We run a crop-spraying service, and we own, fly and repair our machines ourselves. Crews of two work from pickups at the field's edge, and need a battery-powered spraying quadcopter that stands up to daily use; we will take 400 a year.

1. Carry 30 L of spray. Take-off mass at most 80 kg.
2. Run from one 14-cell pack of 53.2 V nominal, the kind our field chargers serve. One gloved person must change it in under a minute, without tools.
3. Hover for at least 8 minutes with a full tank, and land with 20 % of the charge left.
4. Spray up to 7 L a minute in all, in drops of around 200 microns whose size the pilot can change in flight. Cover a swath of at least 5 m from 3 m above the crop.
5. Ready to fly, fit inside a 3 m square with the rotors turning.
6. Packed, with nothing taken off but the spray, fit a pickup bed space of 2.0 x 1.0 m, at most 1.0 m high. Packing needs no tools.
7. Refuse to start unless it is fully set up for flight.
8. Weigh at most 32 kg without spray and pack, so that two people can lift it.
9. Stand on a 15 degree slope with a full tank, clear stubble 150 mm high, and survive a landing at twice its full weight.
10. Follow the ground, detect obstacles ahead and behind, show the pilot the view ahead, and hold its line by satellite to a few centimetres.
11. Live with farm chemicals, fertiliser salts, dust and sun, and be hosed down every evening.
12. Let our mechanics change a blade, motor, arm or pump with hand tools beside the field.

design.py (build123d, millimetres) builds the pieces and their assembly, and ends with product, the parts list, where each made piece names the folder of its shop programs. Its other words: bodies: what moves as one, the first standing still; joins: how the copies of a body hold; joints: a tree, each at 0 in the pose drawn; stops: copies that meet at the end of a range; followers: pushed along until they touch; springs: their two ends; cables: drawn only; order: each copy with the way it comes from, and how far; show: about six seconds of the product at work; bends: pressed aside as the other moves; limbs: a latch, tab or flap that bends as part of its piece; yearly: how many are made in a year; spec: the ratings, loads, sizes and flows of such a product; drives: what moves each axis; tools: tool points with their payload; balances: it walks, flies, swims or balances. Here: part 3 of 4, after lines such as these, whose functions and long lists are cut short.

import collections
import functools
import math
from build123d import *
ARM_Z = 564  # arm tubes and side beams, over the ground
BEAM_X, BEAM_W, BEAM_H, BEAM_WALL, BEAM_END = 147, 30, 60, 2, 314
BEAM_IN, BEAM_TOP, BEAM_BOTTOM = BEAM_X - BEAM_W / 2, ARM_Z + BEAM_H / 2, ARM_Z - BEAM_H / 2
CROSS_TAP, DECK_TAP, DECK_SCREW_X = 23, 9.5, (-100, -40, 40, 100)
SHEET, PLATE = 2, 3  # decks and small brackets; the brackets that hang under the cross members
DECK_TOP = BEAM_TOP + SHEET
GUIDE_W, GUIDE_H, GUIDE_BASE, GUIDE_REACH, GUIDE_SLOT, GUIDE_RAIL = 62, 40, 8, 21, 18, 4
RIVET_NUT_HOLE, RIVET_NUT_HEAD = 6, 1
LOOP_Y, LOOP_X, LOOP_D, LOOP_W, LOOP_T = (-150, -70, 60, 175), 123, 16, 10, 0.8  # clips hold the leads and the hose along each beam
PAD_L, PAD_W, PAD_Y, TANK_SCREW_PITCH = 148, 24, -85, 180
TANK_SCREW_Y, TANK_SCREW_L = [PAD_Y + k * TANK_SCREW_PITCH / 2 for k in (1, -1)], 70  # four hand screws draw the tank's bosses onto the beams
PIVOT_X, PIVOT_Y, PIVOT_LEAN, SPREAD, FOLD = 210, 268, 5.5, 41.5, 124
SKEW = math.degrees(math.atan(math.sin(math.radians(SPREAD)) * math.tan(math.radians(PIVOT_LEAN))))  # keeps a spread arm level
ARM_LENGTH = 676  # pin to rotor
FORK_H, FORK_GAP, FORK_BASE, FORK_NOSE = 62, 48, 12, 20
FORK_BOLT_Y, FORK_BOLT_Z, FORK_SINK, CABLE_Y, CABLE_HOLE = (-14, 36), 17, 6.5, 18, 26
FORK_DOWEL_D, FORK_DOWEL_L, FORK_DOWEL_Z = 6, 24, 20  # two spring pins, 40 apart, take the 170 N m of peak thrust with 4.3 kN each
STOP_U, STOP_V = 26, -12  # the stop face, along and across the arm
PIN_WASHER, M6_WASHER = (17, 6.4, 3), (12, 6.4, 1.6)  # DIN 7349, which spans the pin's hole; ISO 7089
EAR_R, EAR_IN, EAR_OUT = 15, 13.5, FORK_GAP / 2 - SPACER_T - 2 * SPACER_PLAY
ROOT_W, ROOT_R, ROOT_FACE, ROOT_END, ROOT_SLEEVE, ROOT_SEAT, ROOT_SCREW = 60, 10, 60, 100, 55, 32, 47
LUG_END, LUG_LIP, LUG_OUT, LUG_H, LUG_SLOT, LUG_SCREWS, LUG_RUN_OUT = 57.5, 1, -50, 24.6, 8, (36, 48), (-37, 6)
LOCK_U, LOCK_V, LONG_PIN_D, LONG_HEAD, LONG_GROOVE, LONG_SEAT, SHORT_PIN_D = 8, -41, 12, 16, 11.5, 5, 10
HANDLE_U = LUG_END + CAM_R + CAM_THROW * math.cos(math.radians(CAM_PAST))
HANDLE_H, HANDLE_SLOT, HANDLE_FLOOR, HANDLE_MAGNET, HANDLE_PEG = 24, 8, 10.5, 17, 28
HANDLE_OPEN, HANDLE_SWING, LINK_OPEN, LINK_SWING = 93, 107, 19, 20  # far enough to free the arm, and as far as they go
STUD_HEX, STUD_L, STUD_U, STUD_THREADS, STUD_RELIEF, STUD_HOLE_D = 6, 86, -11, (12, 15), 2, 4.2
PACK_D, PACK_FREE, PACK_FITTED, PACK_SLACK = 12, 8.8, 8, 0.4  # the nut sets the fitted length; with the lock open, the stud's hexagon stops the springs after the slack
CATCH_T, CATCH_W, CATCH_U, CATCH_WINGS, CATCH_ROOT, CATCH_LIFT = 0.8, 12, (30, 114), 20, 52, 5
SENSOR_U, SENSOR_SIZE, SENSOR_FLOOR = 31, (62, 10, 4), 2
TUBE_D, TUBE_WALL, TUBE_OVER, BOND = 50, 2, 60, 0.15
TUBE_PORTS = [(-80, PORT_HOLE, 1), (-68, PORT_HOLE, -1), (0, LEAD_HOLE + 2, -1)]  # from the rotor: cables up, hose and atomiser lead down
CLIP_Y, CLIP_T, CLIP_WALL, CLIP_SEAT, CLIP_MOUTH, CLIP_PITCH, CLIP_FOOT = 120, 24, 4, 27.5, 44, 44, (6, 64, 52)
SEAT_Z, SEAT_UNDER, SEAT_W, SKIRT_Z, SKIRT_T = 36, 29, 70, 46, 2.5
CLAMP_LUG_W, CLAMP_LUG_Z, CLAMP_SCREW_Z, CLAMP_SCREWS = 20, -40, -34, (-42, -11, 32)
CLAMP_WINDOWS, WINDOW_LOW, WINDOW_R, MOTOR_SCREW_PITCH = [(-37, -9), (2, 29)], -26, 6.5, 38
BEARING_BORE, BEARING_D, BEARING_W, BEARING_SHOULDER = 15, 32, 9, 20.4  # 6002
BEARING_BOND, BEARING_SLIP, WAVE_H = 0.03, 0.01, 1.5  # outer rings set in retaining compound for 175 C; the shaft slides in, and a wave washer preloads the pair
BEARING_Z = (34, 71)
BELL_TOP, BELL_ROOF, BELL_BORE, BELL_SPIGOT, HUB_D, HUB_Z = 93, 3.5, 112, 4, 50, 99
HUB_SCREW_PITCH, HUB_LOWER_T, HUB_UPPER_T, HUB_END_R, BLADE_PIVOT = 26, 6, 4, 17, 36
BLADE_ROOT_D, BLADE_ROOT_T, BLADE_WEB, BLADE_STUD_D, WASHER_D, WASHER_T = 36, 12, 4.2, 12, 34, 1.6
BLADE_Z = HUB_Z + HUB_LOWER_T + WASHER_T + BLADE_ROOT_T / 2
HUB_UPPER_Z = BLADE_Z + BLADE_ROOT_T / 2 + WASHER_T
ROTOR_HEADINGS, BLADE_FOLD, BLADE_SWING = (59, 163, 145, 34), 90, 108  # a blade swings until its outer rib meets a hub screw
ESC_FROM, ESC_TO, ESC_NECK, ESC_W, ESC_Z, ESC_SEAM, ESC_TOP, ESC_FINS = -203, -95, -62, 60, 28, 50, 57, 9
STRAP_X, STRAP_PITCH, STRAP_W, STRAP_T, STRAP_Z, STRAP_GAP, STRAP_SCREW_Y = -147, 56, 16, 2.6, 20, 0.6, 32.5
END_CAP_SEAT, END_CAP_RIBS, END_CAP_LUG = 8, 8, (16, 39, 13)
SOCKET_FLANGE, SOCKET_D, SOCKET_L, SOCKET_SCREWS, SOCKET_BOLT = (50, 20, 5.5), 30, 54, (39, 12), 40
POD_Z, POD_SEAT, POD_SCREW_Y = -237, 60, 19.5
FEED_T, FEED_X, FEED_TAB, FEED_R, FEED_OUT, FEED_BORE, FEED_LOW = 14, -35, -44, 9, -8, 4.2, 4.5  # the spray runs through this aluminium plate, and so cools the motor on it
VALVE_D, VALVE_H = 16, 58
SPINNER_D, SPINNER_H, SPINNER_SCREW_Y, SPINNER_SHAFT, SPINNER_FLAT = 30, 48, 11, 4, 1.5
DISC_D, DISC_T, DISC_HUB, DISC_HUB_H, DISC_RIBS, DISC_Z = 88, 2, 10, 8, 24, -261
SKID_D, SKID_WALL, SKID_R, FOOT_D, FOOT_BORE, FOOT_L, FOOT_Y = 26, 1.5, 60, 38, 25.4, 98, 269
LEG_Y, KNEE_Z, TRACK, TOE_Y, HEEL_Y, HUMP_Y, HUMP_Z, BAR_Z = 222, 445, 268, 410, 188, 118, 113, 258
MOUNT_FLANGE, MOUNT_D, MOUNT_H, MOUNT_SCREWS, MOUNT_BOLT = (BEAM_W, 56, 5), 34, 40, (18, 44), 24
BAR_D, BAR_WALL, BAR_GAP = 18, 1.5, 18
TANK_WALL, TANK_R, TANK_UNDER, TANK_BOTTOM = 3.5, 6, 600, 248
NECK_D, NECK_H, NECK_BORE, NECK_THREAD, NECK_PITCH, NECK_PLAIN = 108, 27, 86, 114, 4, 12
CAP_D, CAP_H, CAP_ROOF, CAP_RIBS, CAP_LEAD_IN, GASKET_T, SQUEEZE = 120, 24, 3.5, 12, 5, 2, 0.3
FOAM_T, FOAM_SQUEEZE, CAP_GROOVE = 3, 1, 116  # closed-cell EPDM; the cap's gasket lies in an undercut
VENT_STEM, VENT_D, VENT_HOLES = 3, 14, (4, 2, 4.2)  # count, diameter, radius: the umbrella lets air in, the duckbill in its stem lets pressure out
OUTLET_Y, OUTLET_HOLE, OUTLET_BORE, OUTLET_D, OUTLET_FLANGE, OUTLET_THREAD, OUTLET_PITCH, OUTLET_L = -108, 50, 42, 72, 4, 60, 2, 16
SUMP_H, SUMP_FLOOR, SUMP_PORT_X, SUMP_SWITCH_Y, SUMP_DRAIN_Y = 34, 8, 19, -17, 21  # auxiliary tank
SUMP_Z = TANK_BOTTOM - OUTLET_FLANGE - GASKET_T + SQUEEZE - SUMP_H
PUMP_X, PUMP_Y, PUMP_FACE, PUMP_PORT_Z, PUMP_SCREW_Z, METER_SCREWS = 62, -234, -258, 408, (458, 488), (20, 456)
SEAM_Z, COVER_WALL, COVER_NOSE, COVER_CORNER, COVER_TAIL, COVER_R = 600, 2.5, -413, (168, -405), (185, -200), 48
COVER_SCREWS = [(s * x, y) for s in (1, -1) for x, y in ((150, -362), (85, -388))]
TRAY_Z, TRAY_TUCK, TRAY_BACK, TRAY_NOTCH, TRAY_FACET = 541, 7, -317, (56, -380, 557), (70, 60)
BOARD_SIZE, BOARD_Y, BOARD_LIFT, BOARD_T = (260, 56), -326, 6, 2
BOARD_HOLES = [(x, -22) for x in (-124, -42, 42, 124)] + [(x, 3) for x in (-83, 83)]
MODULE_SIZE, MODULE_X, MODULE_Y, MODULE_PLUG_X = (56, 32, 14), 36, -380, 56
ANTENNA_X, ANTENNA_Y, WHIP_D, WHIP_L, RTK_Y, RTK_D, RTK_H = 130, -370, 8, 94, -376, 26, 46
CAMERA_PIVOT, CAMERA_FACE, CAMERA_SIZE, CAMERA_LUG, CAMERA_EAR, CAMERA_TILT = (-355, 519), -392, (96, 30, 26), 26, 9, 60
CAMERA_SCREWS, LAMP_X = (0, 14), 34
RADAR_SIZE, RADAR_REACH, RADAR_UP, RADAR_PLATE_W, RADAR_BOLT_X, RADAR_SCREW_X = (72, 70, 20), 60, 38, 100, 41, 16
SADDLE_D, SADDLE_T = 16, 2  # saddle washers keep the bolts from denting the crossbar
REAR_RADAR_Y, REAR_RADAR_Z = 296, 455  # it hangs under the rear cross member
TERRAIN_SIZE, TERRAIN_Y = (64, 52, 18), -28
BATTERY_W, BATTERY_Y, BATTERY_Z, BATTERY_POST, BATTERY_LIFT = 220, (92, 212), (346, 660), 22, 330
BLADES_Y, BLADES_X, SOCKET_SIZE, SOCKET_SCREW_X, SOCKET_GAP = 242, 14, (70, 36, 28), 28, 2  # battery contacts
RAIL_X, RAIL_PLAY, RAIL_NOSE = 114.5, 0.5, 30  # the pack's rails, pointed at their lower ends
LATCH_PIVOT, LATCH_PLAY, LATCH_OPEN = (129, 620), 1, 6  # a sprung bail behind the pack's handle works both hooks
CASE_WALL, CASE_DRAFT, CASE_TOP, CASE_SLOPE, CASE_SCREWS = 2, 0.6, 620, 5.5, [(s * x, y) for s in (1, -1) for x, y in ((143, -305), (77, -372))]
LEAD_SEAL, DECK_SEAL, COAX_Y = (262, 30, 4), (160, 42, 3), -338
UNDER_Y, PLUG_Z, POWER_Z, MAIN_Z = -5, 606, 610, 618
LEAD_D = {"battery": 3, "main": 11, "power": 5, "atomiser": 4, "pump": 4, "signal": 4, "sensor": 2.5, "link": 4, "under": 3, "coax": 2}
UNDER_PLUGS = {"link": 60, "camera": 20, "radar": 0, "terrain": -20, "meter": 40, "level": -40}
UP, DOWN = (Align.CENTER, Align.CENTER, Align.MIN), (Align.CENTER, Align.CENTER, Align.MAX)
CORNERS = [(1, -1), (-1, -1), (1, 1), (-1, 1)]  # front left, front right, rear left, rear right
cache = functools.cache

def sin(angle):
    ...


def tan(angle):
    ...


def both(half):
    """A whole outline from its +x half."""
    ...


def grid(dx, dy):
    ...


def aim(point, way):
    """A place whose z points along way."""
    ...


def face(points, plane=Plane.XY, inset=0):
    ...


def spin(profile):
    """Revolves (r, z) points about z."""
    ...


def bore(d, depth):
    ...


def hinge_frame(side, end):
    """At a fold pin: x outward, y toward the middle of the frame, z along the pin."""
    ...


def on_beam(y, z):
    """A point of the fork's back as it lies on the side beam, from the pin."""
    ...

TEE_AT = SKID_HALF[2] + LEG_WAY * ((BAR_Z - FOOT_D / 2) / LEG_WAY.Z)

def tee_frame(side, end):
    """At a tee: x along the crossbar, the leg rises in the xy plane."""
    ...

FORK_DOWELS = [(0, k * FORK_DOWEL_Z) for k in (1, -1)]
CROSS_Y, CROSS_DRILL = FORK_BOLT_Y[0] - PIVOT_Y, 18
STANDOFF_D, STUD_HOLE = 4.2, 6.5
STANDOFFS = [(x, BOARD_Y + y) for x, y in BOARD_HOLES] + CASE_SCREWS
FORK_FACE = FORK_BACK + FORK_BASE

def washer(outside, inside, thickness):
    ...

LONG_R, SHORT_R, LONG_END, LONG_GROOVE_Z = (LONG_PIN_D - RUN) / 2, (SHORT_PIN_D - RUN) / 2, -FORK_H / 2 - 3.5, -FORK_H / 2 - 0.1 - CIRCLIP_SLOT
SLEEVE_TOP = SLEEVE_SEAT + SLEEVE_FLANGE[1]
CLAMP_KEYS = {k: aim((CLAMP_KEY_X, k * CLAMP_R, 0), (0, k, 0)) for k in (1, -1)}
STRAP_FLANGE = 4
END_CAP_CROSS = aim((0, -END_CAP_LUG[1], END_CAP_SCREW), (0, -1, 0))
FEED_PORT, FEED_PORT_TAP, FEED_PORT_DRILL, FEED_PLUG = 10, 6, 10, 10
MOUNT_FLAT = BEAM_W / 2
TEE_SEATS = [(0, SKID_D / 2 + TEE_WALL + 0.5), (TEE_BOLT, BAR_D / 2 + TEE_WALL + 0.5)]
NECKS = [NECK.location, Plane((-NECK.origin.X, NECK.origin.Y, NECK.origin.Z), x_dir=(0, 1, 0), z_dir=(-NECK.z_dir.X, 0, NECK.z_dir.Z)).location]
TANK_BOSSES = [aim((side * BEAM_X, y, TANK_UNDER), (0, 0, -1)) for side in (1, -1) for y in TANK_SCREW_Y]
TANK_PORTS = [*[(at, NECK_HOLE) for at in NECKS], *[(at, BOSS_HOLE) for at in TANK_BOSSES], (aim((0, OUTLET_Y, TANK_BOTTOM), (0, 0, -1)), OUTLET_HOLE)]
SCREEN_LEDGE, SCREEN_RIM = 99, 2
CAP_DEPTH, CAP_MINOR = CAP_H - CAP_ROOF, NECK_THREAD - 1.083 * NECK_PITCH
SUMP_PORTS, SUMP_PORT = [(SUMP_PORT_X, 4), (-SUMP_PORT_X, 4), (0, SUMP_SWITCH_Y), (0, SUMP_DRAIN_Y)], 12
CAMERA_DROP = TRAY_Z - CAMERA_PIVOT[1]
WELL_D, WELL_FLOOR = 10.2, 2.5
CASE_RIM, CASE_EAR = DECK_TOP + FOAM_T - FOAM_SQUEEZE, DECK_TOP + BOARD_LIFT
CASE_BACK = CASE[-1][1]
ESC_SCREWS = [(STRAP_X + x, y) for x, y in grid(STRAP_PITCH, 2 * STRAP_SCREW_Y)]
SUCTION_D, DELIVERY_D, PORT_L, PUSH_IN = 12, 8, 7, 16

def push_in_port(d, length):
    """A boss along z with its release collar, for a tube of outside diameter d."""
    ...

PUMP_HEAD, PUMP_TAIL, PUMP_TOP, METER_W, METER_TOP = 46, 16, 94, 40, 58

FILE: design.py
@cache
def make_left_pump():
    """Origin on the motor's axis, level with the ports."""
    back = PUMP_FACE - PUMP_Y
    with BuildPart() as pump:
        with BuildSketch(Plane.XY.offset(-24)):
            RectangleRounded(PUMP_HEAD, PUMP_HEAD, 8)
        extrude(amount=50)
        Cylinder(21, PUMP_TOP, align=UP)
        with Locations((0, 0, -24)):
            Cylinder(16, 24, align=DOWN)
        with Locations((0, back, sum(PUMP_SCREW_Z) / 2 - PUMP_PORT_Z)):
            Box(20, 12, 44, align=(Align.CENTER, Align.MIN, Align.CENTER))
        for way, d, length in ((Vector(0, -1, 0), DELIVERY_D, PUMP_TAIL), (Vector(-1, 0, 0), SUCTION_D, PORT_L)):
            with Locations(aim(way * PUMP_HEAD / 2, way)):
                add(push_in_port(d, length))
            with Locations(aim(way * (PUMP_HEAD / 2 + length), way)):
                bore(d + 0.2, PUSH_IN)
                bore(0.7 * d, PUMP_HEAD / 2 + length + 3)
        with Locations(*[aim((0, back, z - PUMP_PORT_Z), (0, -1, 0)) for z in PUMP_SCREW_Z]):
            bore(4, 9)
    return pump.part


@cache
def make_right_pump():
    with BuildPart() as pump:
        add(make_left_pump().mirror(Plane.YZ))
    return pump.part


METER_PORT_X, METER_DEPTH = 10, 14


@cache
def make_flow_meter():
    back = PUMP_FACE - PUMP_Y
    with BuildPart() as meter:
        with Locations((0, back, -20)):
            Box(METER_W, METER_DEPTH - back, METER_TOP + 20, align=(Align.CENTER, Align.MIN, Align.MIN))
        fillet(meter.edges().filter_by(Axis.Y), 5)
        for side in (1, -1):
            for at, depth in ((aim((side * METER_W / 2, 0, 0), (side, 0, 0)), METER_W / 2 - METER_PORT_X), (aim((side * METER_PORT_X, METER_DEPTH, 0), (0, 1, 0)), METER_DEPTH)):
                with Locations(at):
                    add(push_in_port(SUCTION_D, PORT_L))
                with Locations(at * Pos(0, 0, PORT_L)):
                    bore(SUCTION_D + 0.2, PUSH_IN)
                    bore(8, depth + PORT_L + 4)
            with Locations(aim((side * METER_SCREWS[0] / 2, back, METER_SCREWS[1] - PUMP_PORT_Z), (0, -1, 0))):
                bore(4, 9)
    return meter.part


ELBOW_D, ELBOW_DROP, ELBOW_REACH, ELBOW_HEX = 19, 16, 30, (16, 5.5)


@cache
def make_hose_elbow():
    with BuildPart() as elbow:
        Cylinder(SUMP_PORT / 2, SUMP_FLOOR - 1, align=UP)
        with BuildSketch():
            RegularPolygon(ELBOW_HEX[0] / 2, 6, major_radius=False)
        extrude(amount=-ELBOW_HEX[1])
        with Locations((0, 0, -ELBOW_HEX[1])):
            Cylinder(ELBOW_D / 2 + 0.5, ELBOW_DROP + ELBOW_D / 2 + 0.5 - ELBOW_HEX[1], align=DOWN)
        with Locations(aim((0, 0, -ELBOW_DROP), (0, -1, 0))):
            add(push_in_port(SUCTION_D, ELBOW_REACH))
        with Locations((0, 0, SUMP_FLOOR)):
            bore(7.5, SUMP_FLOOR + ELBOW_DROP + 5)
        with Locations(aim((0, -ELBOW_REACH, -ELBOW_DROP), (0, -1, 0))):
            bore(SUCTION_D + 0.2, PUSH_IN)
            bore(8, ELBOW_REACH)
    return elbow.part


@cache
def make_level_switch():
    with BuildPart() as switch:
        spin([(0, -12), (5, -12), (5, -5), (8, -5), (8, 0), (SUMP_PORT / 2, 0), (SUMP_PORT / 2, SUMP_FLOOR), (4, SUMP_FLOOR), (0, SUMP_FLOOR + 4)])
    return switch.part


@cache
def make_drain_cock():
    """Shut; its inside isn't drawn."""
    with BuildPart() as cock:
        spin([(0, SUMP_FLOOR - 1), (SUMP_PORT / 2, SUMP_FLOOR - 1), (SUMP_PORT / 2, 0), (8, 0), (8, -20), (5, -21), (5, -30), (3.5, -30), (3.5, -22), (0, -22)])
        with Locations(aim((0, 0, -11), (0, 1, 0))):
            Cylinder(4, 12, align=UP)
        with Locations((0, 13, -11)):
            Box(22, 4, 6)
    return cock.part


def strainer(rim, d, depth, slots):
    """A mesh basket that hangs by its rim; its mesh is drawn as slots."""
    with BuildPart() as basket:
        spin([(rim / 2, 0), (rim / 2, SCREEN_RIM), (d / 2 - 1, SCREEN_RIM), (d / 2 - 1, -10), (d / 2 - 4, 1 - depth), (0, 1 - depth), (0, -depth), (d / 2 - 3, -depth), (d / 2, -10), (d / 2, 0)])
        with BuildSketch(Plane.XY.offset(-depth)):
            with PolarLocations(d / 4, slots):
                Rectangle(d / 4, 4)
        extrude(amount=1, mode=Mode.SUBTRACT)
    return basket.part


@cache
def make_vent_valve():
    """The umbrella lies under the cap's roof, and a bead holds its stem; the duckbill is drawn shut."""
    r = VENT_STEM / 2
    with BuildPart() as valve:
        spin([(0, -1.6), (r + 1, -1.4), (VENT_D / 2, -0.4), (VENT_D / 2, 0), (r, 0), (r, CAP_ROOF), (r + 0.6, CAP_ROOF), (r - 0.6, CAP_ROOF + 1.5), (0, CAP_ROOF + 1.5)])
    return valve.part


@cache
def make_filler_screen():
    return strainer(SCREEN_LEDGE - 0.4, NECK_BORE - 0.4, 50, 12)


@cache
def make_outlet_filter():
    """Four legs stand on the floor of the auxiliary tank."""
    with BuildPart() as basket:
        add(strainer(OUTLET_HOLE + 4, OUTLET_BORE - 0.2, 36, 6))
        with PolarLocations(OUTLET_HOLE / 2, 4, 45):
            Cylinder(1.5, TANK_BOTTOM - OUTLET_FLANGE - OUTLET_L - SUMP_Z - SUMP_FLOOR, align=UP)
    return basket.part


# x, y, and the size of each contact: two power blades, the pre-charge pin, which meets first, and a tongue with the CAN pins
CONTACTS = [(BLADES_X, 0, 3, 20, 16), (-BLADES_X, 0, 3, 20, 16), (0, -11, 3, 3, 21), (0, 4, 6, 14, 12)]


@cache
def make_battery():
    (front, back), (low, high) = BATTERY_Y, BATTERY_Z
    middle, half, socket_top = (front + back) / 2, BATTERY_W / 2, DECK_TOP + SOCKET_SIZE[2] + SOCKET_GAP
    with BuildPart() as pack:
        with Locations((0, middle, low)):
            Box(BATTERY_W - 8, back - front - 8, high - low, align=UP)
            with GridLocations(BATTERY_W - BATTERY_POST, back - front - BATTERY_POST, 2, 2):
                Box(BATTERY_POST, BATTERY_POST, high - low + 3, align=UP)
                Box(BATTERY_POST - 2, BATTERY_POST - 2, 8, align=DOWN)
            with GridLocations(0, 16, 1, 3):  # cooling ribs
                Box(BATTERY_W - 2, 5, high - low - 4, align=UP)
        with Locations((0, back - 10, socket_top)):  # head with its contacts
            Box(SOCKET_SIZE[0], BLADES_Y + SOCKET_SIZE[1] / 2 - back + 10, high - socket_top, align=(Align.CENTER, Align.MIN, Align.MIN))
        for x, y, *size in CONTACTS:
            with Locations((x, BLADES_Y + y, socket_top)):
                Box(*size, align=DOWN)
        with BuildSketch(Plane.XZ.offset(-middle)):  # handle
            with Locations((0, high)):
                RectangleRounded(140, 84, 16)
                RectangleRounded(112, 56, 8, mode=Mode.SUBTRACT)
        extrude(amount=10, both=True)
        with Locations((0, middle, high)):  # switch
            Cylinder(8, 2, align=UP)
        tongue = GUIDE_SLOT / 2 - RAIL_PLAY
        with BuildPart() as rail:  # it runs in the guide's slot, and its rest stands on the guide
            extrude(face([(half - 6, low), (half, low), (RAIL_X, low + RAIL_NOSE), (RAIL_X, BEAM_TOP), (BEAM_IN - 4, BEAM_TOP), (BEAM_IN - 4, BEAM_TOP + 12), (half - 6, BEAM_TOP + 12)], Plane.XZ.offset(-CLIP_Y)), tongue, both=True)
            extrude(face([(CLIP_Y + y, z) for y, z in both([(2, low), (tongue, low + RAIL_NOSE), (tongue, high)])], Plane.YZ), BEAM_IN, both=True, mode=Mode.INTERSECT)
            with Locations((half - 6, CLIP_Y, BEAM_BOTTOM)):
                Box(BEAM_IN - GUIDE_REACH - RAIL_PLAY - half + 6, GUIDE_SLOT + 3 * GUIDE_RAIL, LATCH_PIVOT[1] + 8 - BEAM_BOTTOM, align=(Align.MIN, Align.CENTER, Align.MIN))
        add(rail.part.mirror(Plane.YZ))
        with Locations(*[aim((side * RAIL_X, *LATCH_PIVOT), (side, 0, 0)) for side in (1, -1)]):
            bore(8.2, 15)
    return pack.part


@cache
def make_battery_latch():
    """Two hooks catch under the guides' rear rails; the hand on the pack's handle draws the bail toward it."""
    toe, back, catch = CLIP_Y + GUIDE_SLOT / 2 + 0.5, CLIP_Y + GUIDE_SLOT / 2 + GUIDE_RAIL + 1.5, BEAM_TOP - GUIDE_H - LATCH_PLAY
    (y, z), inner, bail = LATCH_PIVOT, BEAM_IN - GUIDE_REACH, [(176, 678), (186, 678), (186, 668), (176, 668)]
    cheek = [(toe, catch), (back, catch), (back, z - 12), (y - 6, z - 6), (y - 6, z + 6), *bail[:3], (back + 8, z), (back + 8, catch - 12), (back + 1, catch - 12), (toe, catch - 1)]
    with BuildPart() as latch:
        extrude(face(bail, Plane.YZ), inner, both=True)
        for side in (1, -1):
            extrude(face(cheek, Plane.YZ.offset(side * inner)), RAIL_X - inner, dir=(side, 0, 0))
            with Locations(aim((side * inner, y, z), (-side, 0, 0))):
                Cylinder(4, 10, align=UP)
    return latch.part


@cache
def make_battery_socket():
    with BuildPart() as socket:
        with BuildSketch():
            RectangleRounded(*SOCKET_SIZE[:2], 4)
        extrude(amount=SOCKET_SIZE[2])
        for x, y, wide, long, deep in CONTACTS:
            with Locations((x, y, SOCKET_SIZE[2])):
                Box(wide + 0.2, long + 1, deep, align=DOWN, mode=Mode.SUBTRACT)
        with Locations(*[aim((x, 0, 0), (0, 0, -1)) for x in (SOCKET_SCREW_X, -SOCKET_SCREW_X)]):
            bore(4, 9)
    return socket.part


def radar(size, corner):
    """The back lies on z = 0."""
    with BuildPart() as unit:
        with BuildSketch():
            RectangleRounded(*size[:2], corner)
        extrude(amount=size[2])
        fillet(unit.edges().group_by(Axis.Z)[-1], 2.5)
        with Locations(*[aim((x, 0, 0), (0, 0, -1)) for x in (RADAR_SCREW_X, -RADAR_SCREW_X)]):
            bore(4, 9)
    return unit.part


@cache
def make_obstacle_radar():
    return radar(RADAR_SIZE, 9)


@cache
def make_terrain_radar():
    return radar(TERRAIN_SIZE, 6)

def camera(width, lamps):
    """Origin on the tilt axis; it looks toward -y."""
    front = CAMERA_FACE - CAMERA_PIVOT[0]
    with BuildPart() as unit:
        with BuildSketch(Plane.XZ.offset(-front)):
            SlotOverall(width, CAMERA_SIZE[1])
        extrude(amount=-CAMERA_SIZE[2])
        chamfer(unit.edges().group_by(Axis.Y)[0], 1.5)
        with BuildSketch(Plane.YZ):
            tail = (CAMERA_DROP - SHEET - CAMERA_EAR + 0.9) / sin(CAMERA_TILT)  # it meets the bracket at full tilt
            with Locations((tail / 2, 0)):
                SlotCenterToCenter(tail, 2 * CAMERA_EAR - 2)
        extrude(amount=CAMERA_LUG / 2 - SHEET - 0.5, both=True)
        with BuildSketch(Plane.YZ):
            Circle(CAMERA_EAR - 1)
            Rectangle(-front - 10, 2 * CAMERA_EAR - 2, align=(Align.MAX, Align.CENTER))
        extrude(amount=CAMERA_LUG / 2, both=True)
        with Locations(aim((CAMERA_LUG / 2, 0, 0), (1, 0, 0))):
            bore(4.2, CAMERA_LUG)
        for x, d in [(0, 22), *[(x, 18) for x in lamps]]:
            with Locations(aim((x, front, 0), (0, -1, 0))):
                bore(d, 3)
            with Locations(aim((x, front + 3, 0), (0, -1, 0))):
                Cone(d / 3, d / 5, 2.5, align=UP)
    return unit.part


@cache
def make_front_camera():
    return camera(CAMERA_SIZE[0], (LAMP_X, -LAMP_X))


@cache
def make_rear_camera():
    return camera(CAMERA_SIZE[1] + 12, ())


ANTENNA_STUD = 8


@cache
def make_whip_antenna():
    with BuildPart() as whip:
        spin([(0, ANTENNA_STUD), (3, ANTENNA_STUD), (3, 0), (5.5, 0), (5.5, -10), (WHIP_D / 2, -13), (WHIP_D / 2, 2 - WHIP_L), (2, -WHIP_L), (0, -WHIP_L)])
    return whip.part


@cache
def make_positioning_antenna():
    with BuildPart() as antenna:
        Cylinder(RTK_D / 2, RTK_H, align=UP)
        fillet(antenna.edges().sort_by(Axis.Z)[-1], 5)
        Cylinder(3, ANTENNA_STUD, align=DOWN)
    return antenna.part


@cache
def module():
    with BuildPart() as case:
        with BuildSketch():
            RectangleRounded(*MODULE_SIZE[:2], 3)
        extrude(amount=MODULE_SIZE[2])
        chamfer(case.edges().group_by(Axis.Z)[-1], 1)
    return case.part


# ---- Standard fasteners: a screw bears on z = 0 and points down; a nut stands on z = 0
HEADS = {"ISO4762": {3: (5.5, 3, 2.5), 4: (7, 4, 3), 5: (8.5, 5, 4), 6: (10, 6, 5)}, "ISO7380": {3: (5.7, 1.65, 2), 4: (7.6, 2.2, 2.5), 5: (9.5, 2.75, 3), 6: (10.5, 3.3, 4)},
         "TAPPING": {2.9: (5.5, 2.4, 2), 4.2: (8, 3.5, 3)}}
NUTS = {"ISO10511 M3": (3, 5.5, 2.4, 4), "ISO10511 M4": (4, 7, 3.2, 5), "ISO10511 M6": (6, 10, 5.2, 7), "ISO4035 M6": (6, 10, 3, 3)}


@cache
def fastener(name):
    kind, size = name.split()
    if name == "ISO7089 M6":
        return washer(*M6_WASHER)
    with BuildPart() as part:
        if name in NUTS:
            d, flats, hexagon, height = NUTS[name]
            with BuildSketch():
                RegularPolygon(flats / 2, 6, major_radius=False)
            extrude(amount=hexagon)
            Cylinder(0.47 * flats, height, align=UP)
            Cylinder(d / 2, height, align=UP, mode=Mode.SUBTRACT)
            return part.part
        d, length = (float(v) for v in size.lstrip("M").split("x"))
        r, tip = d / 2, 0.8 * d if kind == "TAPPING" else 0.12 * d
        shank = [(0, -length), (0.1 * d if kind == "TAPPING" else r - tip, -length), (r, tip - length), (r, 0)]
        if kind == "STANDOFF":
            add(washer(STANDOFF_D, d, length))
            return part.part
        if kind == "ISO4026":
            crown, height, key = [(0, 0)], 0, r
        else:
            head, height, key = HEADS[kind][d]
            rim = {"ISO4762": [(1, 0.9), (0.9, 1)], "ISO7380": [(1, 0.15), (0.9, 0.4), (0.7, 0.75), (0.42, 1)], "TAPPING": [(1, 0.58), (0.68, 1)]}[kind]
            crown = [(head / 2, 0), *[(f * head / 2, h * height) for f, h in rim], (0, height)]
        spin(shank + crown)
        with BuildSketch(Plane.XY.offset(height)):
            RegularPolygon(key / 2, 6, major_radius=False)
        extrude(amount=-0.55 * height or -2, mode=Mode.SUBTRACT)
    return part.part


# ---- Putting it together; fasteners are blackened A4-70 stainless, and those in metal threads are set in medium thread locker
PLACES, BODIES, JOINS = collections.defaultdict(list), collections.defaultdict(list, frame=[]), []
JOINTS, STOPS, BENDS, DRIVES, CABLES, LIMBS, SPRINGS, FOLLOWERS = ([] for _ in range(8))
FLIP = Rot(180, 0, 0)
SCREWS = {"Cap screw": "ISO4762", "Button screw": "ISO7380", "Tapping screw": "TAPPING", "Set screw": "ISO4026", "Standoff": "STANDOFF"}
STANDARD = {**SCREWS, "Lock nut": "ISO10511", "Thin nut": "ISO4035", "Washer": "ISO7089"}


def xyz(vector):
    return [round(v, 3) for v in Vector(vector)]


def spot(place, *point):
    return (place * Pos(*point)).position


def way_of(place, way=(0, 0, 1)):
    return (spot(place, *way) - place.position).normalized()


def standard(piece):
    """'Cap screw M4x14' is sold as 'ISO4762 M4x14'."""
    kind, size = piece.rsplit(" ", 1)
    return f"{STANDARD[kind]} {size}"


class Bench:
    """Where copies are put together, step by step; ways are given in each copy's own coordinates."""

    def __init__(self, name, body="frame"):
        self.name, self.body, self.steps = name, body, []

    def place(self, piece, place, body=None):
        PLACES[piece].append(place)
        copy = f"{piece}-{len(PLACES[piece])}"
        BODIES[body or self.body].append(copy)
        return copy

    def step(self, copies, way, travel):
        self.steps.append({"put": copies, "from": xyz(way), "travel": travel} if self.steps else {"put": copies})

    def fit(self, piece, place, way=(0, 0, 1), travel=40, join=None, body=None):
        copy = self.place(piece, place, body)
        self.step([copy], way_of(place, way), travel)
        if join:
            JOINS.append([copy, *join])
        return copy

    def screw(self, piece, places):
        """Screws or nuts that go in side by side."""
        travel = float(piece.split("x")[-1]) + 2 if "nut" not in piece else 9
        copies = [self.place(piece, place) for place in places]
        self.step(copies, way_of(places[0]), travel)
        return copies

    def take(self, group, way, travel):
        self.steps.append({"group": group.name, "steps": group.steps})
        self.step([f"@{group.name}"], way, travel)


def hinge(name, on, moves, place, axis=(0, 0, 1), **words):
    JOINTS.append({"name": name, "type": "hinge", "on": on, "moves": moves, "at": xyz(place.position), "axis": xyz(way_of(place, axis)), **words})


def corner_name(side, end):
    return f"{'front' if end < 0 else 'rear'} {'left' if side > 0 else 'right'}"


def at_end(end):
    """What is drawn at the nose is turned round for the tail."""
    return Rot(0, 0, 90 + 90 * end)


def root_frame(side, end):
    return hinge_frame(side, end) * Rot(0, 0, -SPREAD)


def upright(side, end):
    """Turns a hinge's z upward."""
    return FLIP if side * end > 0 else Pos()


def tube_frame(side, end):
    return root_frame(side, end) * Rot(0, -side * SKEW, 0) * upright(side, end)


def drive_frame(side, end):
    """Under a rotor, on the tube's axis: x outward, z up."""
    tube = tube_frame(side, end)
    way = way_of(tube, (1, 0, 0))
    return Plane(spot(tube, ARM_LENGTH, 0, 0), x_dir=(way.X, way.Y, 0), z_dir=(0, 0, 1)).location


def lug_frame(side, end, way):
    """On the upper (1) or lower (-1) face of a root's lug, level with the fold pin."""
    return root_frame(side, end) * Pos(0, LOCK_V, 0) * upright(side, end) * (FLIP if way < 0 else Pos()) * Pos(0, 0, LUG_H / 2)


def build_fork(side, end, fitted):
    """With the lock's link, whose nut is reached through the fork's back."""
    name, root = corner_name(side, end), root_frame(side, end)
    bench, link, rod = Bench(f"{name} fork"), f"{name} link", f"{name} stud"
    fitted["fork", side, end] = bench.fit("Fork", hinge_frame(side, end))
    anchor, stud = root * Pos(LOCK_U, LOCK_V, 0) * upright(side, end), root * Plane.YZ.location * Pos(LOCK_V, 0, 0)
    pin = bench.fit("Long pin", anchor, travel=70, body=link)
    bench.fit("Pin circlip", anchor * Pos(0, 0, LONG_GROOVE_Z + 0.05), (0, 1, 0), 15, (pin, "snap"), link)
    fitted["stud", side, end] = bench.fit("Lock stud", stud * Pos(0, 0, STUD_U) * Rot(0, 0, 30), body=rod)
    seat, nut = [stud * Pos(0, 0, LOCK_U - LONG_SEAT - u) * FLIP for u in (0, PACK_FITTED)]
    pack = bench.fit("Lock spring", seat, body=link)
    bench.fit("Lock nut M4", nut, travel=30, body=rod)
    SPRINGS.append({"copy": pack, "from": [link, xyz(seat.position)], "to": [rod, xyz(nut.position)]})
    STOPS.append({"joint": rod, "at": -PACK_SLACK, "between": [fitted["stud", side, end], pin]})
    return bench


def build_frame(shop):
    """Gives the forks, studs, guides and clips, which later pieces meet."""
    fitted = {}
    for side in (1, -1):
        rail = Bench(f"side rail {side}")
        beam = rail.fit("Side beam", Pos(side * BEAM_X, 0, ARM_Z))
        for end in (-1, 1):
            rail.fit("Beam insert", Pos(side * BEAM_X, end * PIVOT_Y, ARM_Z) * Rot(90 + 90 * end, 0, 0), (0, -1, 0), 130)
            y, z = on_beam(CABLE_Y, 0)
            rail.fit("Cable seal", aim((side * BEAM_IN, end * (PIVOT_Y - y), ARM_Z - end * z), (-side, 0, 0)), travel=10)
            fork = hinge_frame(side, end)
            rail.take(build_fork(side, end, fitted), (side, 0, 0), 40)
            for y, z in FORK_DOWELS:
                rail.fit("Fork pin", fork * aim((FORK_FACE, y, z), (1, 0, 0)), travel=FORK_DOWEL_L + 2, join=(fitted["fork", side, end], "press"))
            rail.screw("Cap screw M6x30", [fork * aim((FORK_FACE - FORK_SINK, FORK_BOLT_Y[1], k * FORK_BOLT_Z), (1, 0, 0)) for k in (1, -1)])
            fitted["guide", side, end] = rail.fit("Bay guide" if end > 0 else "Clip plate", Pos(side * BEAM_IN, end * CLIP_Y, BEAM_TOP - GUIDE_H) * Rot(0, 0, 90 * side), (0, 1, 0))
            clip = Plane((side * (BEAM_X + BEAM_W / 2), end * CLIP_Y, ARM_Z), x_dir=(side, 0, 0), z_dir=(0, -side * end, 0)).location * Pos(0, 0, -CLIP_T / 2)
            fitted["clip", side, end] = rail.fit("Arm clip", clip, (1, 0, 0))
            sleeves = [clip * aim((0, 0, (CLIP_T + k * CLIP_PITCH) / 2), (1, 0, 0)) for k in (1, -1)]
            for sleeve in sleeves:
                rail.fit("Clip sleeve", sleeve)
            rail.screw("Cap screw M5x45", [sleeve * Pos(0, 0, SLEEVE_TOP) for sleeve in sleeves])
        for y in LOOP_Y:
            rail.fit("Rivet nut", Pos(side * BEAM_X, y, BEAM_BOTTOM) * FLIP, travel=12, join=(beam, "crimp"))
        rail.fit("Tank pad", Pos(side * BEAM_X, PAD_Y, BEAM_TOP), join=(beam, "glue"))
        if side > 0:
            for end in (-1, 1):
                shop.fit("Cross member", Pos(0, end * PIVOT_Y, ARM_Z) * Rot(90 + 90 * end, 0, 0))
        shop.take(rail, (side, 0, 0), 40)
        shop.screw("Cap screw M6x55", [hinge_frame(side, end) * aim((FORK_FACE - FORK_SINK, FORK_BOLT_Y[0], k * FORK_BOLT_Z), (1, 0, 0)) for end in (-1, 1) for k in (1, -1)])
    return fitted


def build_deck(shop, end):
    nose, bench = at_end(end), Bench(f"deck {end}")
    deck = bench.fit("Deck", nose * Pos(0, 0, BEAM_TOP))
    for x, y in STANDOFFS:
        bench.fit("Standoff M3x8", nose * Pos(x, y, BEAM_TOP), (0, 0, -1), 12, (deck, "press"))
    bench.fit(f"{'Front' if end < 0 else 'Rear'} deck seal", nose * Pos(0, BOARD_Y, BEAM_TOP - DECK_SEAL[2]), (0, 0, -1), 10, (deck, "glue"))
    bench.fit("Case gasket", nose * Pos(0, 0, DECK_TOP), join=(deck, "glue"))
    bench.fit("Flight board" if end < 0 else "Power board", nose * Pos(0, BOARD_Y, DECK_TOP + BOARD_LIFT))
    bench.screw("Button screw M3x6", [nose * Pos(x, BOARD_Y + y, DECK_TOP + BOARD_LIFT + BOARD_T) for x, y in BOARD_HOLES])
    for piece, x in [("Radio", MODULE_X), ("Inertial unit", -MODULE_X)] if end < 0 else [("Positioning receiver", 0)]:
        bench.fit(piece, nose * Pos(x, MODULE_Y, DECK_TOP), join=(deck, "glue"))  # on double-sided foam tape
    if end > 0:
        bench.fit("Battery socket", Pos(0, BLADES_Y, DECK_TOP))
        bench.screw("Button screw M4x10", [Pos(x, y, BEAM_TOP) * FLIP for x, y in both([(SOCKET_SCREW_X, BLADES_Y)])])
        for x, y in both([(ANTENNA_X, RTK_Y)]):
            bench.fit("Positioning antenna", nose * Pos(x, y, DECK_TOP))
            bench.screw("Thin nut M6", [nose * Pos(x, y, BEAM_TOP) * FLIP])
    shop.take(bench, (0, 0, 1), 60)
    shop.screw("Button screw M4x10", [nose * Pos(x, CROSS_Y, DECK_TOP) for x in DECK_SCREW_X])


RADAR_FRAME = Pos(0, TEE_AT.Y, BAR_Z - BAR_D / 2 - SADDLE_T - SHEET)


def build_front_radars(bench):
    """With the front crossbar, which carries them."""
    bench.fit("Radar bracket", RADAR_FRAME)
    bench.fit("Obstacle radar", RADAR_FRAME * Pos(0, -RADAR_REACH, RADAR_UP) * Rot(90, 0, 0))
    bench.screw("Button screw M4x10", [RADAR_FRAME * aim((k * RADAR_SCREW_X, SHEET - RADAR_REACH, RADAR_UP), (0, 1, 0)) for k in (1, -1)])
    bench.fit("Terrain radar", RADAR_FRAME * Pos(0, TERRAIN_Y, 0) * FLIP)
    bench.screw("Button screw M4x10", [RADAR_FRAME * Pos(k * RADAR_SCREW_X, TERRAIN_Y, SHEET) for k in (1, -1)])
    bolts = [Pos(k * RADAR_BOLT_X, TEE_AT.Y, BAR_Z) for k in (1, -1)]
    for bolt in bolts:
        bench.fit("Saddle washer", bolt * FLIP, (0, 0, -1))
    bench.fit("Crossbar", Pos(0, TEE_AT.Y, BAR_Z))
    for bolt in bolts:
        bench.fit("Saddle washer", bolt)
    bench.screw("Cap screw M4x30", [bolt * Pos(0, 0, BAR_D / 2 + SADDLE_T) for bolt in bolts])
    bench.screw("Lock nut M4", [RADAR_FRAME * Pos(k * RADAR_BOLT_X, 0, 0) * FLIP for k in (1, -1)])


def build_rear_radar(shop):
    bench = Bench("rear radar")
    bench.fit("Rear radar bracket", Pos(0, -CROSS_Y, BEAM_BOTTOM) * Rot(0, 180, 0))
    bench.fit("Obstacle radar", Pos(0, REAR_RADAR_Y, REAR_RADAR_Z) * Rot(-90, 0, 0))
    bench.screw("Button screw M4x10", [aim((k * RADAR_SCREW_X, REAR_RADAR_Y - PLATE, REAR_RADAR_Z), (0, -1, 0)) for k in (1, -1)])
    shop.take(bench, (0, 0, -1), 30)
    shop.screw("Button screw M4x10", [Pos(x, -CROSS_Y, BEAM_BOTTOM - PLATE) * FLIP for x in DECK_SCREW_X[1:3]])


def build_gear(shop):
    for side in (1, -1):
        bench = Bench(f"skid {side}")
        skid = bench.fit("Skid", Pos(side * BEAM_X, 0, 0) * Rot(0, 0, 90 - 90 * side))
        mounts = [Pos(side * BEAM_X, end * LEG_Y, BEAM_BOTTOM) * FLIP for end in (-1, 1)]
        for end, mount in zip((-1, 1), mounts):
            sleeve = bench.place("Foot sleeve", aim((side * TRACK, end * (FOOT_Y - FOOT_L / 2), FOOT_D / 2), (0, end, 0)))
            bench.steps.append({"put": [sleeve], "along": skid})
            JOINS.append([sleeve, skid, "press"])
            bench.fit("Leg mount", mount, (0, 0, -1))
            bench.screw("Cap screw M4x40", [mount * aim((side * MOUNT_FLAT, 0, MOUNT_BOLT), (side, 0, 0))])
            bench.screw("Lock nut M4", [mount * aim((-side * MOUNT_FLAT, 0, MOUNT_BOLT), (-side, 0, 0))])
        shop.take(bench, (0, 0, -1), 40)
        shop.screw("Cap screw M4x14", [mount * Pos(x, y, MOUNT_FLANGE[2]) for mount in mounts for x, y in grid(*MOUNT_SCREWS)])
    halves = {1: "Upper tee half", -1: "Lower tee half"}
    for end in (-1, 1):
        for side in (1, -1):
            shop.fit(halves[-side * end], tee_frame(side, end), (0, 0, -side * end), 30)
        if end < 0:
            bench = Bench("front crossbar")
            build_front_radars(bench)
            shop.take(bench, way_of(tee_frame(end, end)), 30)
        else:
            bar = shop.place("Crossbar", at_end(end) * Pos(0, TEE_AT.Y, BAR_Z))
            shop.step([bar], way_of(tee_frame(end, end)), 30)
        for side in (1, -1):
            tee, out = tee_frame(side, end), side * end
            shop.fit(halves[out], tee, (0, 0, out), 30)
            for (x, seat), piece in zip(TEE_SEATS, ("Cap screw M4x40", "Cap screw M4x35")):
                shop.screw(piece, [tee * aim((x, 0, out * seat), (0, 0, out))])
                shop.screw("Lock nut M4", [tee * aim((x, 0, -out * seat), (0, 0, -out))])


def build_motor(name, drive, rotor):
    arm, spinning = f"{name} arm", f"{name} rotor"
    bell = Bench(f"{name} bell", spinning)
    roof = bell.fit("Motor bell", rotor)
    shaft = bell.fit("Motor shaft", rotor, travel=75, join=(roof, "press"))
    ring = bell.fit("Magnet ring", rotor, (0, 0, -1), join=(roof, "glue"))
    for piece, z in (("Shaft spacer", WAVE_H), ("Wave washer", 0)):
        bell.fit(piece, rotor * Pos(0, 0, BEARING_Z[1] + BEARING_W + z), (0, 0, -1), 65)
    motor = Bench(f"{name} motor", arm)
    base = motor.fit("Motor base", drive)
    for z in BEARING_Z[::-1]:
        outer, inner = motor.place("Bearing outer ring", drive * Pos(0, 0, z)), motor.place("Bearing inner ring", drive * Pos(0, 0, z), spinning)
        motor.step([outer, inner], (0, 0, -1), 50)
        JOINS.append([outer, base, "glue"])
        if z == BEARING_Z[1]:
            motor.fit("Bearing spacer", drive * Pos(0, 0, BEARING_Z[0] + BEARING_W), (0, 0, -1))
    stator = motor.fit("Stator", drive, join=(base, "glue"))
    motor.take(bell, (0, 0, 1), 60)
    motor.fit("Shaft circlip", rotor * Pos(0, 0, BEARING_Z[0] - 1), (0, 1, 0), 20, (shaft, "snap"), spinning)
    hinge(spinning, arm, spinning, drive)
    DRIVES.append({"joint": spinning, "by": [stator, ring], "rated": 8, "peak": 19, "speed": 6 * 3600})
    return motor


def build_propeller(shop, name, rotor, hand):
    spinning, seat = f"{name} rotor", HUB_Z + HUB_LOWER_T
    hub, pivots = Bench(f"{name} hub", spinning), [rotor * Rot(0, 0, 180 * k) * Pos(BLADE_PIVOT, 0, 0) for k in (0, 1)]
    plate = hub.fit("Lower hub plate", rotor * Pos(0, 0, HUB_Z))
    for pivot in pivots:
        hub.fit("Blade stud", pivot * Pos(0, 0, HUB_Z), (0, 0, -1), join=(plate, "press"))
    shop.take(hub, (0, 0, 1), 20)
    shop.body = spinning
    shop.screw("Cap screw M4x14", [rotor * Pos(x, y, seat) for x, y in grid(HUB_SCREW_PITCH, HUB_SCREW_PITCH)])
    for k, pivot in enumerate(pivots, 1):
        shop.fit("Blade washer", pivot * Pos(0, 0, seat))
        blade = shop.fit(f"{hand} blade", pivot * Pos(0, 0, BLADE_Z), body=f"{name} blade {k}")
        friction = shop.fit("Blade washer", pivot * Pos(0, 0, HUB_UPPER_Z - WASHER_T))
        hinge(f"{name} blade {k}", spinning, f"{name} blade {k}", pivot, range=[-BLADE_SWING, BLADE_SWING], holds_by=[friction, blade])
    shop.fit("Upper hub plate", rotor * Pos(0, 0, HUB_UPPER_Z))
    for pivot in pivots:
        shop.fit("Washer M6", pivot * Pos(0, 0, HUB_UPPER_Z + HUB_UPPER_T))
    shop.screw("Lock nut M6", [pivot * Pos(0, 0, HUB_UPPER_Z + HUB_UPPER_T + M6_WASHER[2]) for pivot in pivots])
    shop.body = "frame"


def build_atomiser(arm, name, drive):
    top, pod, disc = drive * Pos(0, 0, CLAMP_LUG_Z), drive * Pos(0, 0, POD_Z), f"{name} disc"
    arm.fit("Stalk socket", top, (0, 0, -1))
    arm.screw("Cap screw M3x16", [top * Pos(x, y, -SOCKET_FLANGE[2]) * FLIP for x, y in grid(*SOCKET_SCREWS)])
    head = Bench(f"{name} atomiser", arm.body)
    head.fit("Distributor", pod)
    head.screw(f"Set screw M5x{FEED_PLUG}", [pod * aim((FEED_TAB - FEED_R, 0, FEED_LOW - FEED_T), (-1, 0, 0))])  # plugs the channel, set in thread sealant
    motor = [head.place("Atomiser motor", pod), head.place("Atomiser shaft", pod, disc)]
    head.step(motor, (0, 0, 1), 40)
    head.screw("Button screw M3x20", [pod * Pos(0, k * SPINNER_SCREW_Y, -FEED_T) * FLIP for k in (1, -1)])
    head.fit("Feed valve", pod * Pos(FEED_X, 0, 0), travel=10)
    shell = head.fit("Pod", pod, travel=45)
    head.screw("Tapping screw 2.9x25", [pod * Pos(0, k * POD_SCREW_Y, -FEED_T) * FLIP for k in (1, -1)])
    head.fit("Stalk", top * Pos(0, 0, -SOCKET_FLANGE[2]), travel=20, join=(shell, "glue"))
    head.fit("Spray disc", drive * Pos(0, 0, DISC_Z), (0, 0, -1), 20, body=disc)
    head.fit("Lock nut M4", drive * Pos(0, 0, DISC_Z) * FLIP, travel=10, body=disc)
    arm.take(head, (0, 0, -1), 60)
    wall = SOCKET_D / 2 - 0.05
    arm.screw("Cap screw M3x35", [top * aim((0, wall, -SOCKET_BOLT), (0, 1, 0))])
    arm.screw("Lock nut M3", [top * aim((0, -wall, -SOCKET_BOLT), (0, -1, 0))])
    hinge(disc, arm.body, disc, pod)
    DRIVES.append({"joint": disc, "by": motor, "rated": 0.15, "peak": 0.3, "speed": 6 * 8000})


def rotor_frame(side, end):
    return Pos(drive_frame(side, end).position) * Rot(0, 0, ROTOR_HEADINGS[CORNERS.index((side, end))])


def stowed(side, end):
    """What is set before an arm folds: its lock is open, and its blades lie together, pointing along the arm."""
    name, along = corner_name(side, end), way_of(drive_frame(side, end), (1, 0, 0))
    turn = (math.degrees(math.atan2(along.Y, along.X)) - 90 - ROTOR_HEADINGS[CORNERS.index((side, end))] + 180) % 360 - 180
    return {f"{name} catch": CATCH_LIFT, f"{name} handle": -HANDLE_OPEN, f"{name} link": -LINK_OPEN, f"{name} rotor": round(turn, 1), f"{name} blade 1": BLADE_FOLD, f"{name} blade 2": -BLADE_FOLD}


def build_arm(shop, side, end, fitted):
    name = corner_name(side, end)
    root, tube, drive = root_frame(side, end), tube_frame(side, end), drive_frame(side, end)
    arm = Bench(f"{name} arm", f"{name} arm")
    hinge(f"{name} fold", "frame", arm.body, root, range=[0, FOLD])
    fold = JOINTS[-1]
    socket = arm.fit("Left root" if side > 0 else "Right root", root)
    for k in (1, -1):
        arm.fit("Pivot spacer", root * aim((0, 0, k * EAR_OUT), (0, 0, k)), travel=5, join=(socket, "press"))
    boom = arm.fit("Arm tube", tube, (1, 0, 0), 75, (socket, "glue"))
    for k in (1, -1):
        arm.screw("Button screw M5x8", [tube * aim((ROOT_SCREW, 0, k * ROOT_W / 2), (0, 0, k))])
    for x, _, way in TUBE_PORTS[:2]:
        arm.fit("Tube grommet", tube * Pos(ARM_LENGTH + x, 0, 0) * (FLIP if way < 0 else Pos()), travel=15)
    mount = Bench(f"{name} drive", arm.body)
    clamp = mount.fit("Motor clamp", drive, join=(boom, "clamp"))
    mount.take(build_motor(name, drive, rotor_frame(side, end)), (0, 0, 1), 20)
    mount.screw("Cap screw M4x16", [drive * Pos(x, y, SEAT_UNDER) * FLIP for x, y in grid(MOTOR_SCREW_PITCH, MOTOR_SCREW_PITCH)])
    arm.take(mount, way_of(drive, (1, 0, 0)), 130)
    arm.screw("Button screw M4x6", [drive * CLAMP_KEYS[1 if way_of(tube, (0, 1, 0)).Z < 0 else -1]])
    arm.screw("Cap screw M4x20", [drive * aim((x, CLAMP_LUG_W / 2, CLAMP_SCREW_Z), (0, 1, 0)) for x in CLAMP_SCREWS])
    arm.fit("Speed controller", drive)
    arm.fit("Controller strap", drive * Pos(STRAP_X, 0, 0), (0, 0, -1), 50, (boom, "clamp"))
    arm.screw("Cap screw M3x12", [drive * Pos(x, y, STRAP_Z - STRAP_FLANGE) * FLIP for x, y in ESC_SCREWS])
    cap = drive * Plane.YZ.offset(TUBE_OVER - END_CAP_SEAT).location
    arm.fit("End cap", cap, travel=12)
    arm.screw("Tapping screw 2.9x19", [cap * END_CAP_CROSS])
    if end > 0:
        build_atomiser(arm, name, drive)
    shop.take(arm, way_of(root, (1, 0, 0)), 70)
    pin = root * upright(side, end) * Pos(0, 0, FORK_H / 2)
    shop.fit("Pivot pin", pin, travel=66)
    shop.fit("Pivot washer", pin * Pos(0, 0, -FORK_H) * FLIP, travel=10)
    shop.screw("Button screw M6x12", [pin * Pos(0, 0, -FORK_H - PIN_WASHER[2]) * FLIP])
    handle = build_lock(shop, side, end, socket, fitted)
    ahead = {**stowed(side, -1), f"{corner_name(side, -1)} fold": FOLD} if end > 0 else {}
    fold.update(after={**ahead, **stowed(side, end)}, holds_by=[handle, socket])
    STOPS.extend([{"joint": fold["name"], "at": 0, "between": [socket, fitted["fork", side, end]]}, {"joint": f"{name} handle", "at": 0, "between": [handle, boom]}])
    BENDS.append([fitted["clip", side, -end], boom])  # a folded arm spreads the jaws of its clip by 3 mm each, and lies behind them


def build_lock(shop, side, end, socket, fitted):
    """The stud is screwed into the handle's pin with thread locker. To open: lift the catch, turn the handle, swing the link out."""
    name, root = corner_name(side, end), root_frame(side, end)
    link, rod, grip, leaf, eye = f"{name} link", f"{name} stud", f"{name} handle", f"{name} catch", root * Pos(HANDLE_U, LOCK_V, 0)
    lock, top = Bench(f"{name} lock", grip), eye * upright(side, end)
    handle = lock.fit("Lock handle", eye)
    lock.fit("Magnet", top * Pos(HANDLE_MAGNET, 0, -HANDLE_H / 2), (0, 0, -1), 6, (handle, "glue"))
    peg, = lock.screw("Cap screw M3x6", [top * Pos(HANDLE_PEG, 0, HANDLE_H / 2)])
    lock.fit("Short pin", eye, travel=28, body=rod)
    shop.take(lock, way_of(root, (1, 0, 0)), 25)
    shop.body = f"{name} arm"
    upper, lower = lug_frame(side, end, 1), lug_frame(side, end, -1)
    catch = shop.fit("Lock catch", upper, travel=10)
    shop.screw("Button screw M3x8", [upper * Pos(u, 0, CATCH_T) for u in LUG_SCREWS])
    shop.fit("Arm sensor", lower, travel=10)
    shop.screw("Button screw M3x8", [lower * Pos(u, 0, SENSOR_FLOOR) for u in LUG_SCREWS])
    shop.body = "frame"
    LIMBS.append({"name": leaf, "of": catch, "box": [[CATCH_ROOT, -20, -1], [CATCH_U[1] + 1, 20, 10]], "at": xyz(spot(upper, CATCH_ROOT, 0, CATCH_T / 2)), "axis": xyz(way_of(upper, (0, -1, 0))), "range": [0, CATCH_LIFT]})
    hinge(link, "frame", link, root * Pos(LOCK_U, LOCK_V, 0), range=[-LINK_SWING, 0], after={leaf: CATCH_LIFT, grip: -HANDLE_OPEN}, holds_by="hand")
    JOINTS.append({"name": rod, "type": "slide", "on": link, "moves": rod, "at": xyz(eye.position), "axis": xyz(way_of(root, (1, 0, 0))), "range": [-PACK_SLACK, PACK_SLACK]})
    hinge(grip, rod, grip, eye, range=[-HANDLE_SWING, 0], after={leaf: CATCH_LIFT}, holds_by=[peg, catch])
    FOLLOWERS.append({"joint": rod, "between": [handle, socket], "toward": -1})
    STOPS.append({"joint": link, "at": 0, "between": [fitted["stud", side, end], socket]})
    return handle


def build_pumps(shop):
    bench = Bench("pump set")
    bench.fit("Pump bracket", Pos(0, CROSS_Y, BEAM_BOTTOM) * Rot(0, 180, 0))
    bench.fit("Flow meter", Pos(0, PUMP_Y, PUMP_PORT_Z), (0, 1, 0))
    for piece, side in (("Left pump", 1), ("Right pump", -1)):  # each slides along the bracket onto its suction tube
        bench.fit(piece, Pos(side * PUMP_X, PUMP_Y, PUMP_PORT_Z), (side, 0, 0))
    holes = both([*[(PUMP_X, z) for z in PUMP_SCREW_Z], (METER_SCREWS[0] / 2, METER_SCREWS[1])])
    bench.screw("Button screw M4x10", [aim((x, PUMP_FACE - PLATE, z), (0, -1, 0)) for x, z in holes])
    shop.take(bench, (0, 0, -1), 30)
    shop.screw("Button screw M4x10", [Pos(x, CROSS_Y, BEAM_BOTTOM - PLATE) * FLIP for x in DECK_SCREW_X[1:3]])


def build_tank(shop):
    bench, outlet = Bench("tank"), TANK_PORTS[-1][0]
    tank = bench.fit("Tank", Pos())
    for boss in TANK_BOSSES:
        bench.fit("Tank boss", boss, travel=12, join=(tank, "weld"))
    for k, neck in enumerate(NECKS, 1):
        bench.fit("Filler neck", neck, travel=10, join=(tank, "weld"))  # spin-welded, like the outlet
        bench.fit("Filler screen", neck * Pos(0, 0, NECK_H - SCREEN_RIM), travel=55)
        lid, roof = Bench(f"filler cap {k}"), neck * Pos(0, 0, NECK_H + FOAM_T - FOAM_SQUEEZE)
        cap = lid.fit("Filler cap", roof * Pos(0, 0, -CAP_DEPTH))
        lid.fit("Cap gasket", roof * Pos(0, 0, -FOAM_T), (0, 0, -1), 25, (cap, "snap"))
        lid.fit("Vent valve", roof, (0, 0, -1), 30, (cap, "snap"))
        bench.take(lid, way_of(neck), 25)
    bench.fit("Outlet neck", outlet, travel=10, join=(tank, "weld"))
    bench.fit("Outlet filter", outlet * Pos(0, 0, OUTLET_FLANGE + OUTLET_L))
    bench.fit("Outlet gasket", outlet * Pos(0, 0, OUTLET_FLANGE), travel=20)
    cup = Pos(0, OUTLET_Y, SUMP_Z)
    bench.fit("Auxiliary tank", cup, (0, 0, -1), 20)
    for piece, (x, y) in zip(("Hose elbow", "Hose elbow", "Level switch", "Drain cock"), SUMP_PORTS):
        bench.fit(piece, cup * Pos(x, y, 0), (0, 0, -1), 15)
    for side in (1, -1):
        clips = [Pos(side * BEAM_X, y, BEAM_BOTTOM - RIVET_NUT_HEAD) * Rot(0, 0, 90 - 90 * side) for y in LOOP_Y]
        for clip in clips:
            shop.fit("Lead clip", clip, (0, 0, -1), 20)
        shop.screw("Cap screw M4x14", [clip * Pos(0, 0, -2 * LOOP_T) * FLIP for clip in clips])
    shop.take(bench, (0, 0, 1), 440)
    for boss in TANK_BOSSES:
        shop.fit("Tank screw", boss * Pos(0, 0, TANK_UNDER - BEAM_BOTTOM), travel=TANK_SCREW_L + 2)


def build_battery(shop, fitted):
    pack, latch = shop.place("Battery", Pos(), "battery"), shop.place("Battery latch", Pos(), "battery latch")
    shop.step([pack, latch], (0, 0, 1), BATTERY_LIFT)
    JOINTS.append({"name": "battery", "type": "slide", "on": "frame", "moves": "battery", "at": [0, CLIP_Y, ARM_Z], "axis": [0, 0, 1], "range": [0, BATTERY_LIFT], "comes_out": True,
                   "after": {"battery latch": LATCH_OPEN}, "holds_by": "hand"})  # once unlatched it is lifted by its handle, and drops back onto the guides
    hinge("battery latch", "battery", "battery latch", Pos(0, *LATCH_PIVOT), (1, 0, 0), range=[0, LATCH_OPEN], holds_by=[pack, latch])
    STOPS.append({"joint": "battery", "at": 0, "between": [pack, fitted["guide", 1, 1]]})

def build_covers(shop, end):
    nose, name = at_end(end), "front" if end < 0 else "rear"
    lid = Bench(f"{name} case")
    case = lid.fit("Board case", nose)
    lid.fit(f"{name.title()} lead seal", nose * Pos(0, CASE_BACK - CASE_WALL, CASE_RIM) * Rot(90 + CASE_DRAFT, 0, 0) * Pos(0, LEAD_SEAL[1] / 2, 0), (0, -1, 0), join=(case, "glue"))
    shop.take(lid, (0, 0, 1), 40)
    shop.screw("Button screw M3x6", [nose * Pos(x, y, CASE_EAR + CASE_WALL) for x, y in CASE_SCREWS])
    bench = Bench(f"{name} tray")
    bench.fit("Lower cover", nose)
    under = nose * Plane((0, CAMERA_PIVOT[0], TRAY_Z), x_dir=(0, 1, 0), z_dir=(0, 0, -1)).location
    bracket = bench.fit("Camera bracket", under)
    bench.screw("Button screw M3x10", [under * Pos(x, 0, SHEET) for x in CAMERA_SCREWS])
    bench.screw("Lock nut M3", [under * Pos(x, 0, -COVER_WALL) * FLIP for x in CAMERA_SCREWS])
    pivot, half = nose * Pos(0, *CAMERA_PIVOT), CAMERA_LUG / 2 + SHEET
    eye = bench.fit(f"{name.title()} camera", pivot, (0, 0, -1), 30, body=f"{name} camera")
    bench.screw("Cap screw M4x35", [pivot * aim((half, 0, 0), (1, 0, 0))])
    bench.screw("Lock nut M4", [pivot * aim((-half, 0, 0), (-1, 0, 0))])
    hinge(f"{name} camera tilt", "frame", f"{name} camera", pivot, (1, 0, 0), range=[0, CAMERA_TILT], holds_by=[bracket, eye])
    for x, y in both([(ANTENNA_X, ANTENNA_Y)]) if end < 0 else []:
        bench.fit("Whip antenna", Pos(x, y, TRAY_Z), (0, 0, -1), 12)
        bench.screw("Thin nut M6", [Pos(x, y, TRAY_Z + COVER_WALL)])
    shop.fit("Nose cover" if end < 0 else "Tail cover", nose, travel=130)
    shop.take(bench, (0, 0, -1), 65)
    shop.screw("Tapping screw 4.2x16", [nose * Pos(x, y, BEAM_TOP - WELL_FLOOR) * FLIP for x, y in COVER_SCREWS])


def build():
    shop = Bench("aircraft")
    fitted = build_frame(shop)
    for end in (-1, 1):
        build_deck(shop, end)
    build_pumps(shop)
    build_rear_radar(shop)
    build_gear(shop)
    for side, end in CORNERS:
        build_arm(shop, side, end, fitted)
    build_tank(shop)
    for end in (-1, 1):
        build_covers(shop, end)
    build_battery(shop, fitted)
    for side, end in CORNERS:
        build_propeller(shop, corner_name(side, end), rotor_frame(side, end), "Clockwise" if side * end < 0 else "Anticlockwise")
    return shop.steps


ORDER = build()


RED, BLACK, HOSE = "red silicone", "black rubber", "clear"
# name: diameter, finish, and its place (toward the fold, up) in an arm's bundle
BUNDLE = {"inner": (LEAD_D["power"], None, -6, 5), "outer": (LEAD_D["power"], None, 0, 7.5), "signal": (LEAD_D["signal"], BLACK, 6, 5), "hose": (DELIVERY_D, HOSE, -3, -4.5),
          "atomiser": (LEAD_D["atomiser"], BLACK, 6, -3), "sensor": (LEAD_D["sensor"], BLACK, 1, 1.5)}
LANES = {"hose": (126.5, 540), "inner": (120.5, 537.5), "outer": (118, 542), "pump": (121, 545.5), "link": (125.5, 546)}  # x, z in the clips along the side beams
PLUG_Y, PLUGGED, DROP_Y = -BOARD_Y - BOARD_SIZE[1] / 2, 5, 305


def lead(d, finish, *corners):
    """A cable from corner to corner, each rounded to 3.5 diameters; a corner is a point of the frame, or (body, point)."""
    bodies = [c[0] if isinstance(c, list) else "frame" for c in corners]
    points = [Vector(c[1] if isinstance(c, list) else c) for c in corners]
    runs = [b - a for a, b in zip(points, points[1:])]
    ways = [run.normalized() for run in runs]
    needs = [0, *[3.5 * d * max(tan(a.get_angle(b) / 2), 0.2) for a, b in zip(ways, ways[1:])], 0]
    room = [min(1, 0.98 * run.length / (a + b or 1)) for run, a, b in zip(runs, needs, needs[1:])]
    through = [[bodies[0], xyz(points[0]), xyz(ways[0])]]
    for i in range(1, len(points) - 1):
        reach = needs[i] * min(room[i - 1], room[i])
        through += [[bodies[i], xyz(points[i] + way * reach * k), xyz(way)] for way, k in ((ways[i - 1], -1), (ways[i], 1))]
    CABLES.append({"d": d, "finish": finish, "through": [*through, [bodies[-1], xyz(points[-1]), xyz(ways[-1])]]})


def into_arm(side, end, kind, x):
    """From x inside the frame through the seal and the fork, round the pin, and down the tube to the drive."""
    _, _, across, rise = BUNDLE[kind]
    arm, up = f"{corner_name(side, end)} arm", -side * end * rise
    fork, root, drive = hinge_frame(side, end), root_frame(side, end), drive_frame(side, end)
    way = [spot(fork, x - PIVOT_X, CABLE_Y + across, up), spot(fork, 4, CABLE_Y + across, up), [arm, spot(root, STOP_U + 14, across, up)]]
    if kind == "sensor":
        tail = [spot(lug_frame(side, end, -1), u, 0, SENSOR_SIZE[2] / 2) for u in (STOP_U - 8, SENSOR_U)]
        return [*way[:2], *[[arm, p] for p in (spot(root, STOP_U - 8, 0, up), spot(root, STOP_U - 8, -EAR_R - 3, up), *tail)]]
    y = side * -end * across
    port = (TUBE_PORTS[0][0] + (2.5 if across else -3), y / 2)
    ends = {"hose": [(TUBE_PORTS[1][0], 0, rise), (TUBE_PORTS[1][0], 0, -80), (FEED_X, 0, -135), (FEED_X, 0, POD_Z + VALVE_H - 14)],
            "atomiser": [(-60, y, rise), (-30, 0, rise), (0, 0, rise), (0, 0, -52), (5.5, 0, -70), (5.5, 0, -150), (5.5, 0, POD_Z + SPINNER_H)]}
    return way + [[arm, spot(drive, *p)] for p in ends.get(kind, [(*port, rise), (*port, ESC_Z)])]


def from_edge(side, end, x, z, to):
    """From a plug on a board's inner edge to the point over the way into an arm."""
    return [(side * x, end * (PLUG_Y + PLUGGED), z), (side * x, to[0].Y, z), *to]


def under_board(plug, end, z):
    """Down through the deck's window and out between the lower cover and the cross member."""
    x, y = -end * UNDER_PLUGS[plug], -end * (BOARD_Y + UNDER_Y)
    return [(x, y, DECK_TOP + 1), (x, y, 577), (x, end * DROP_Y, 556), (x, end * DROP_Y, z)]
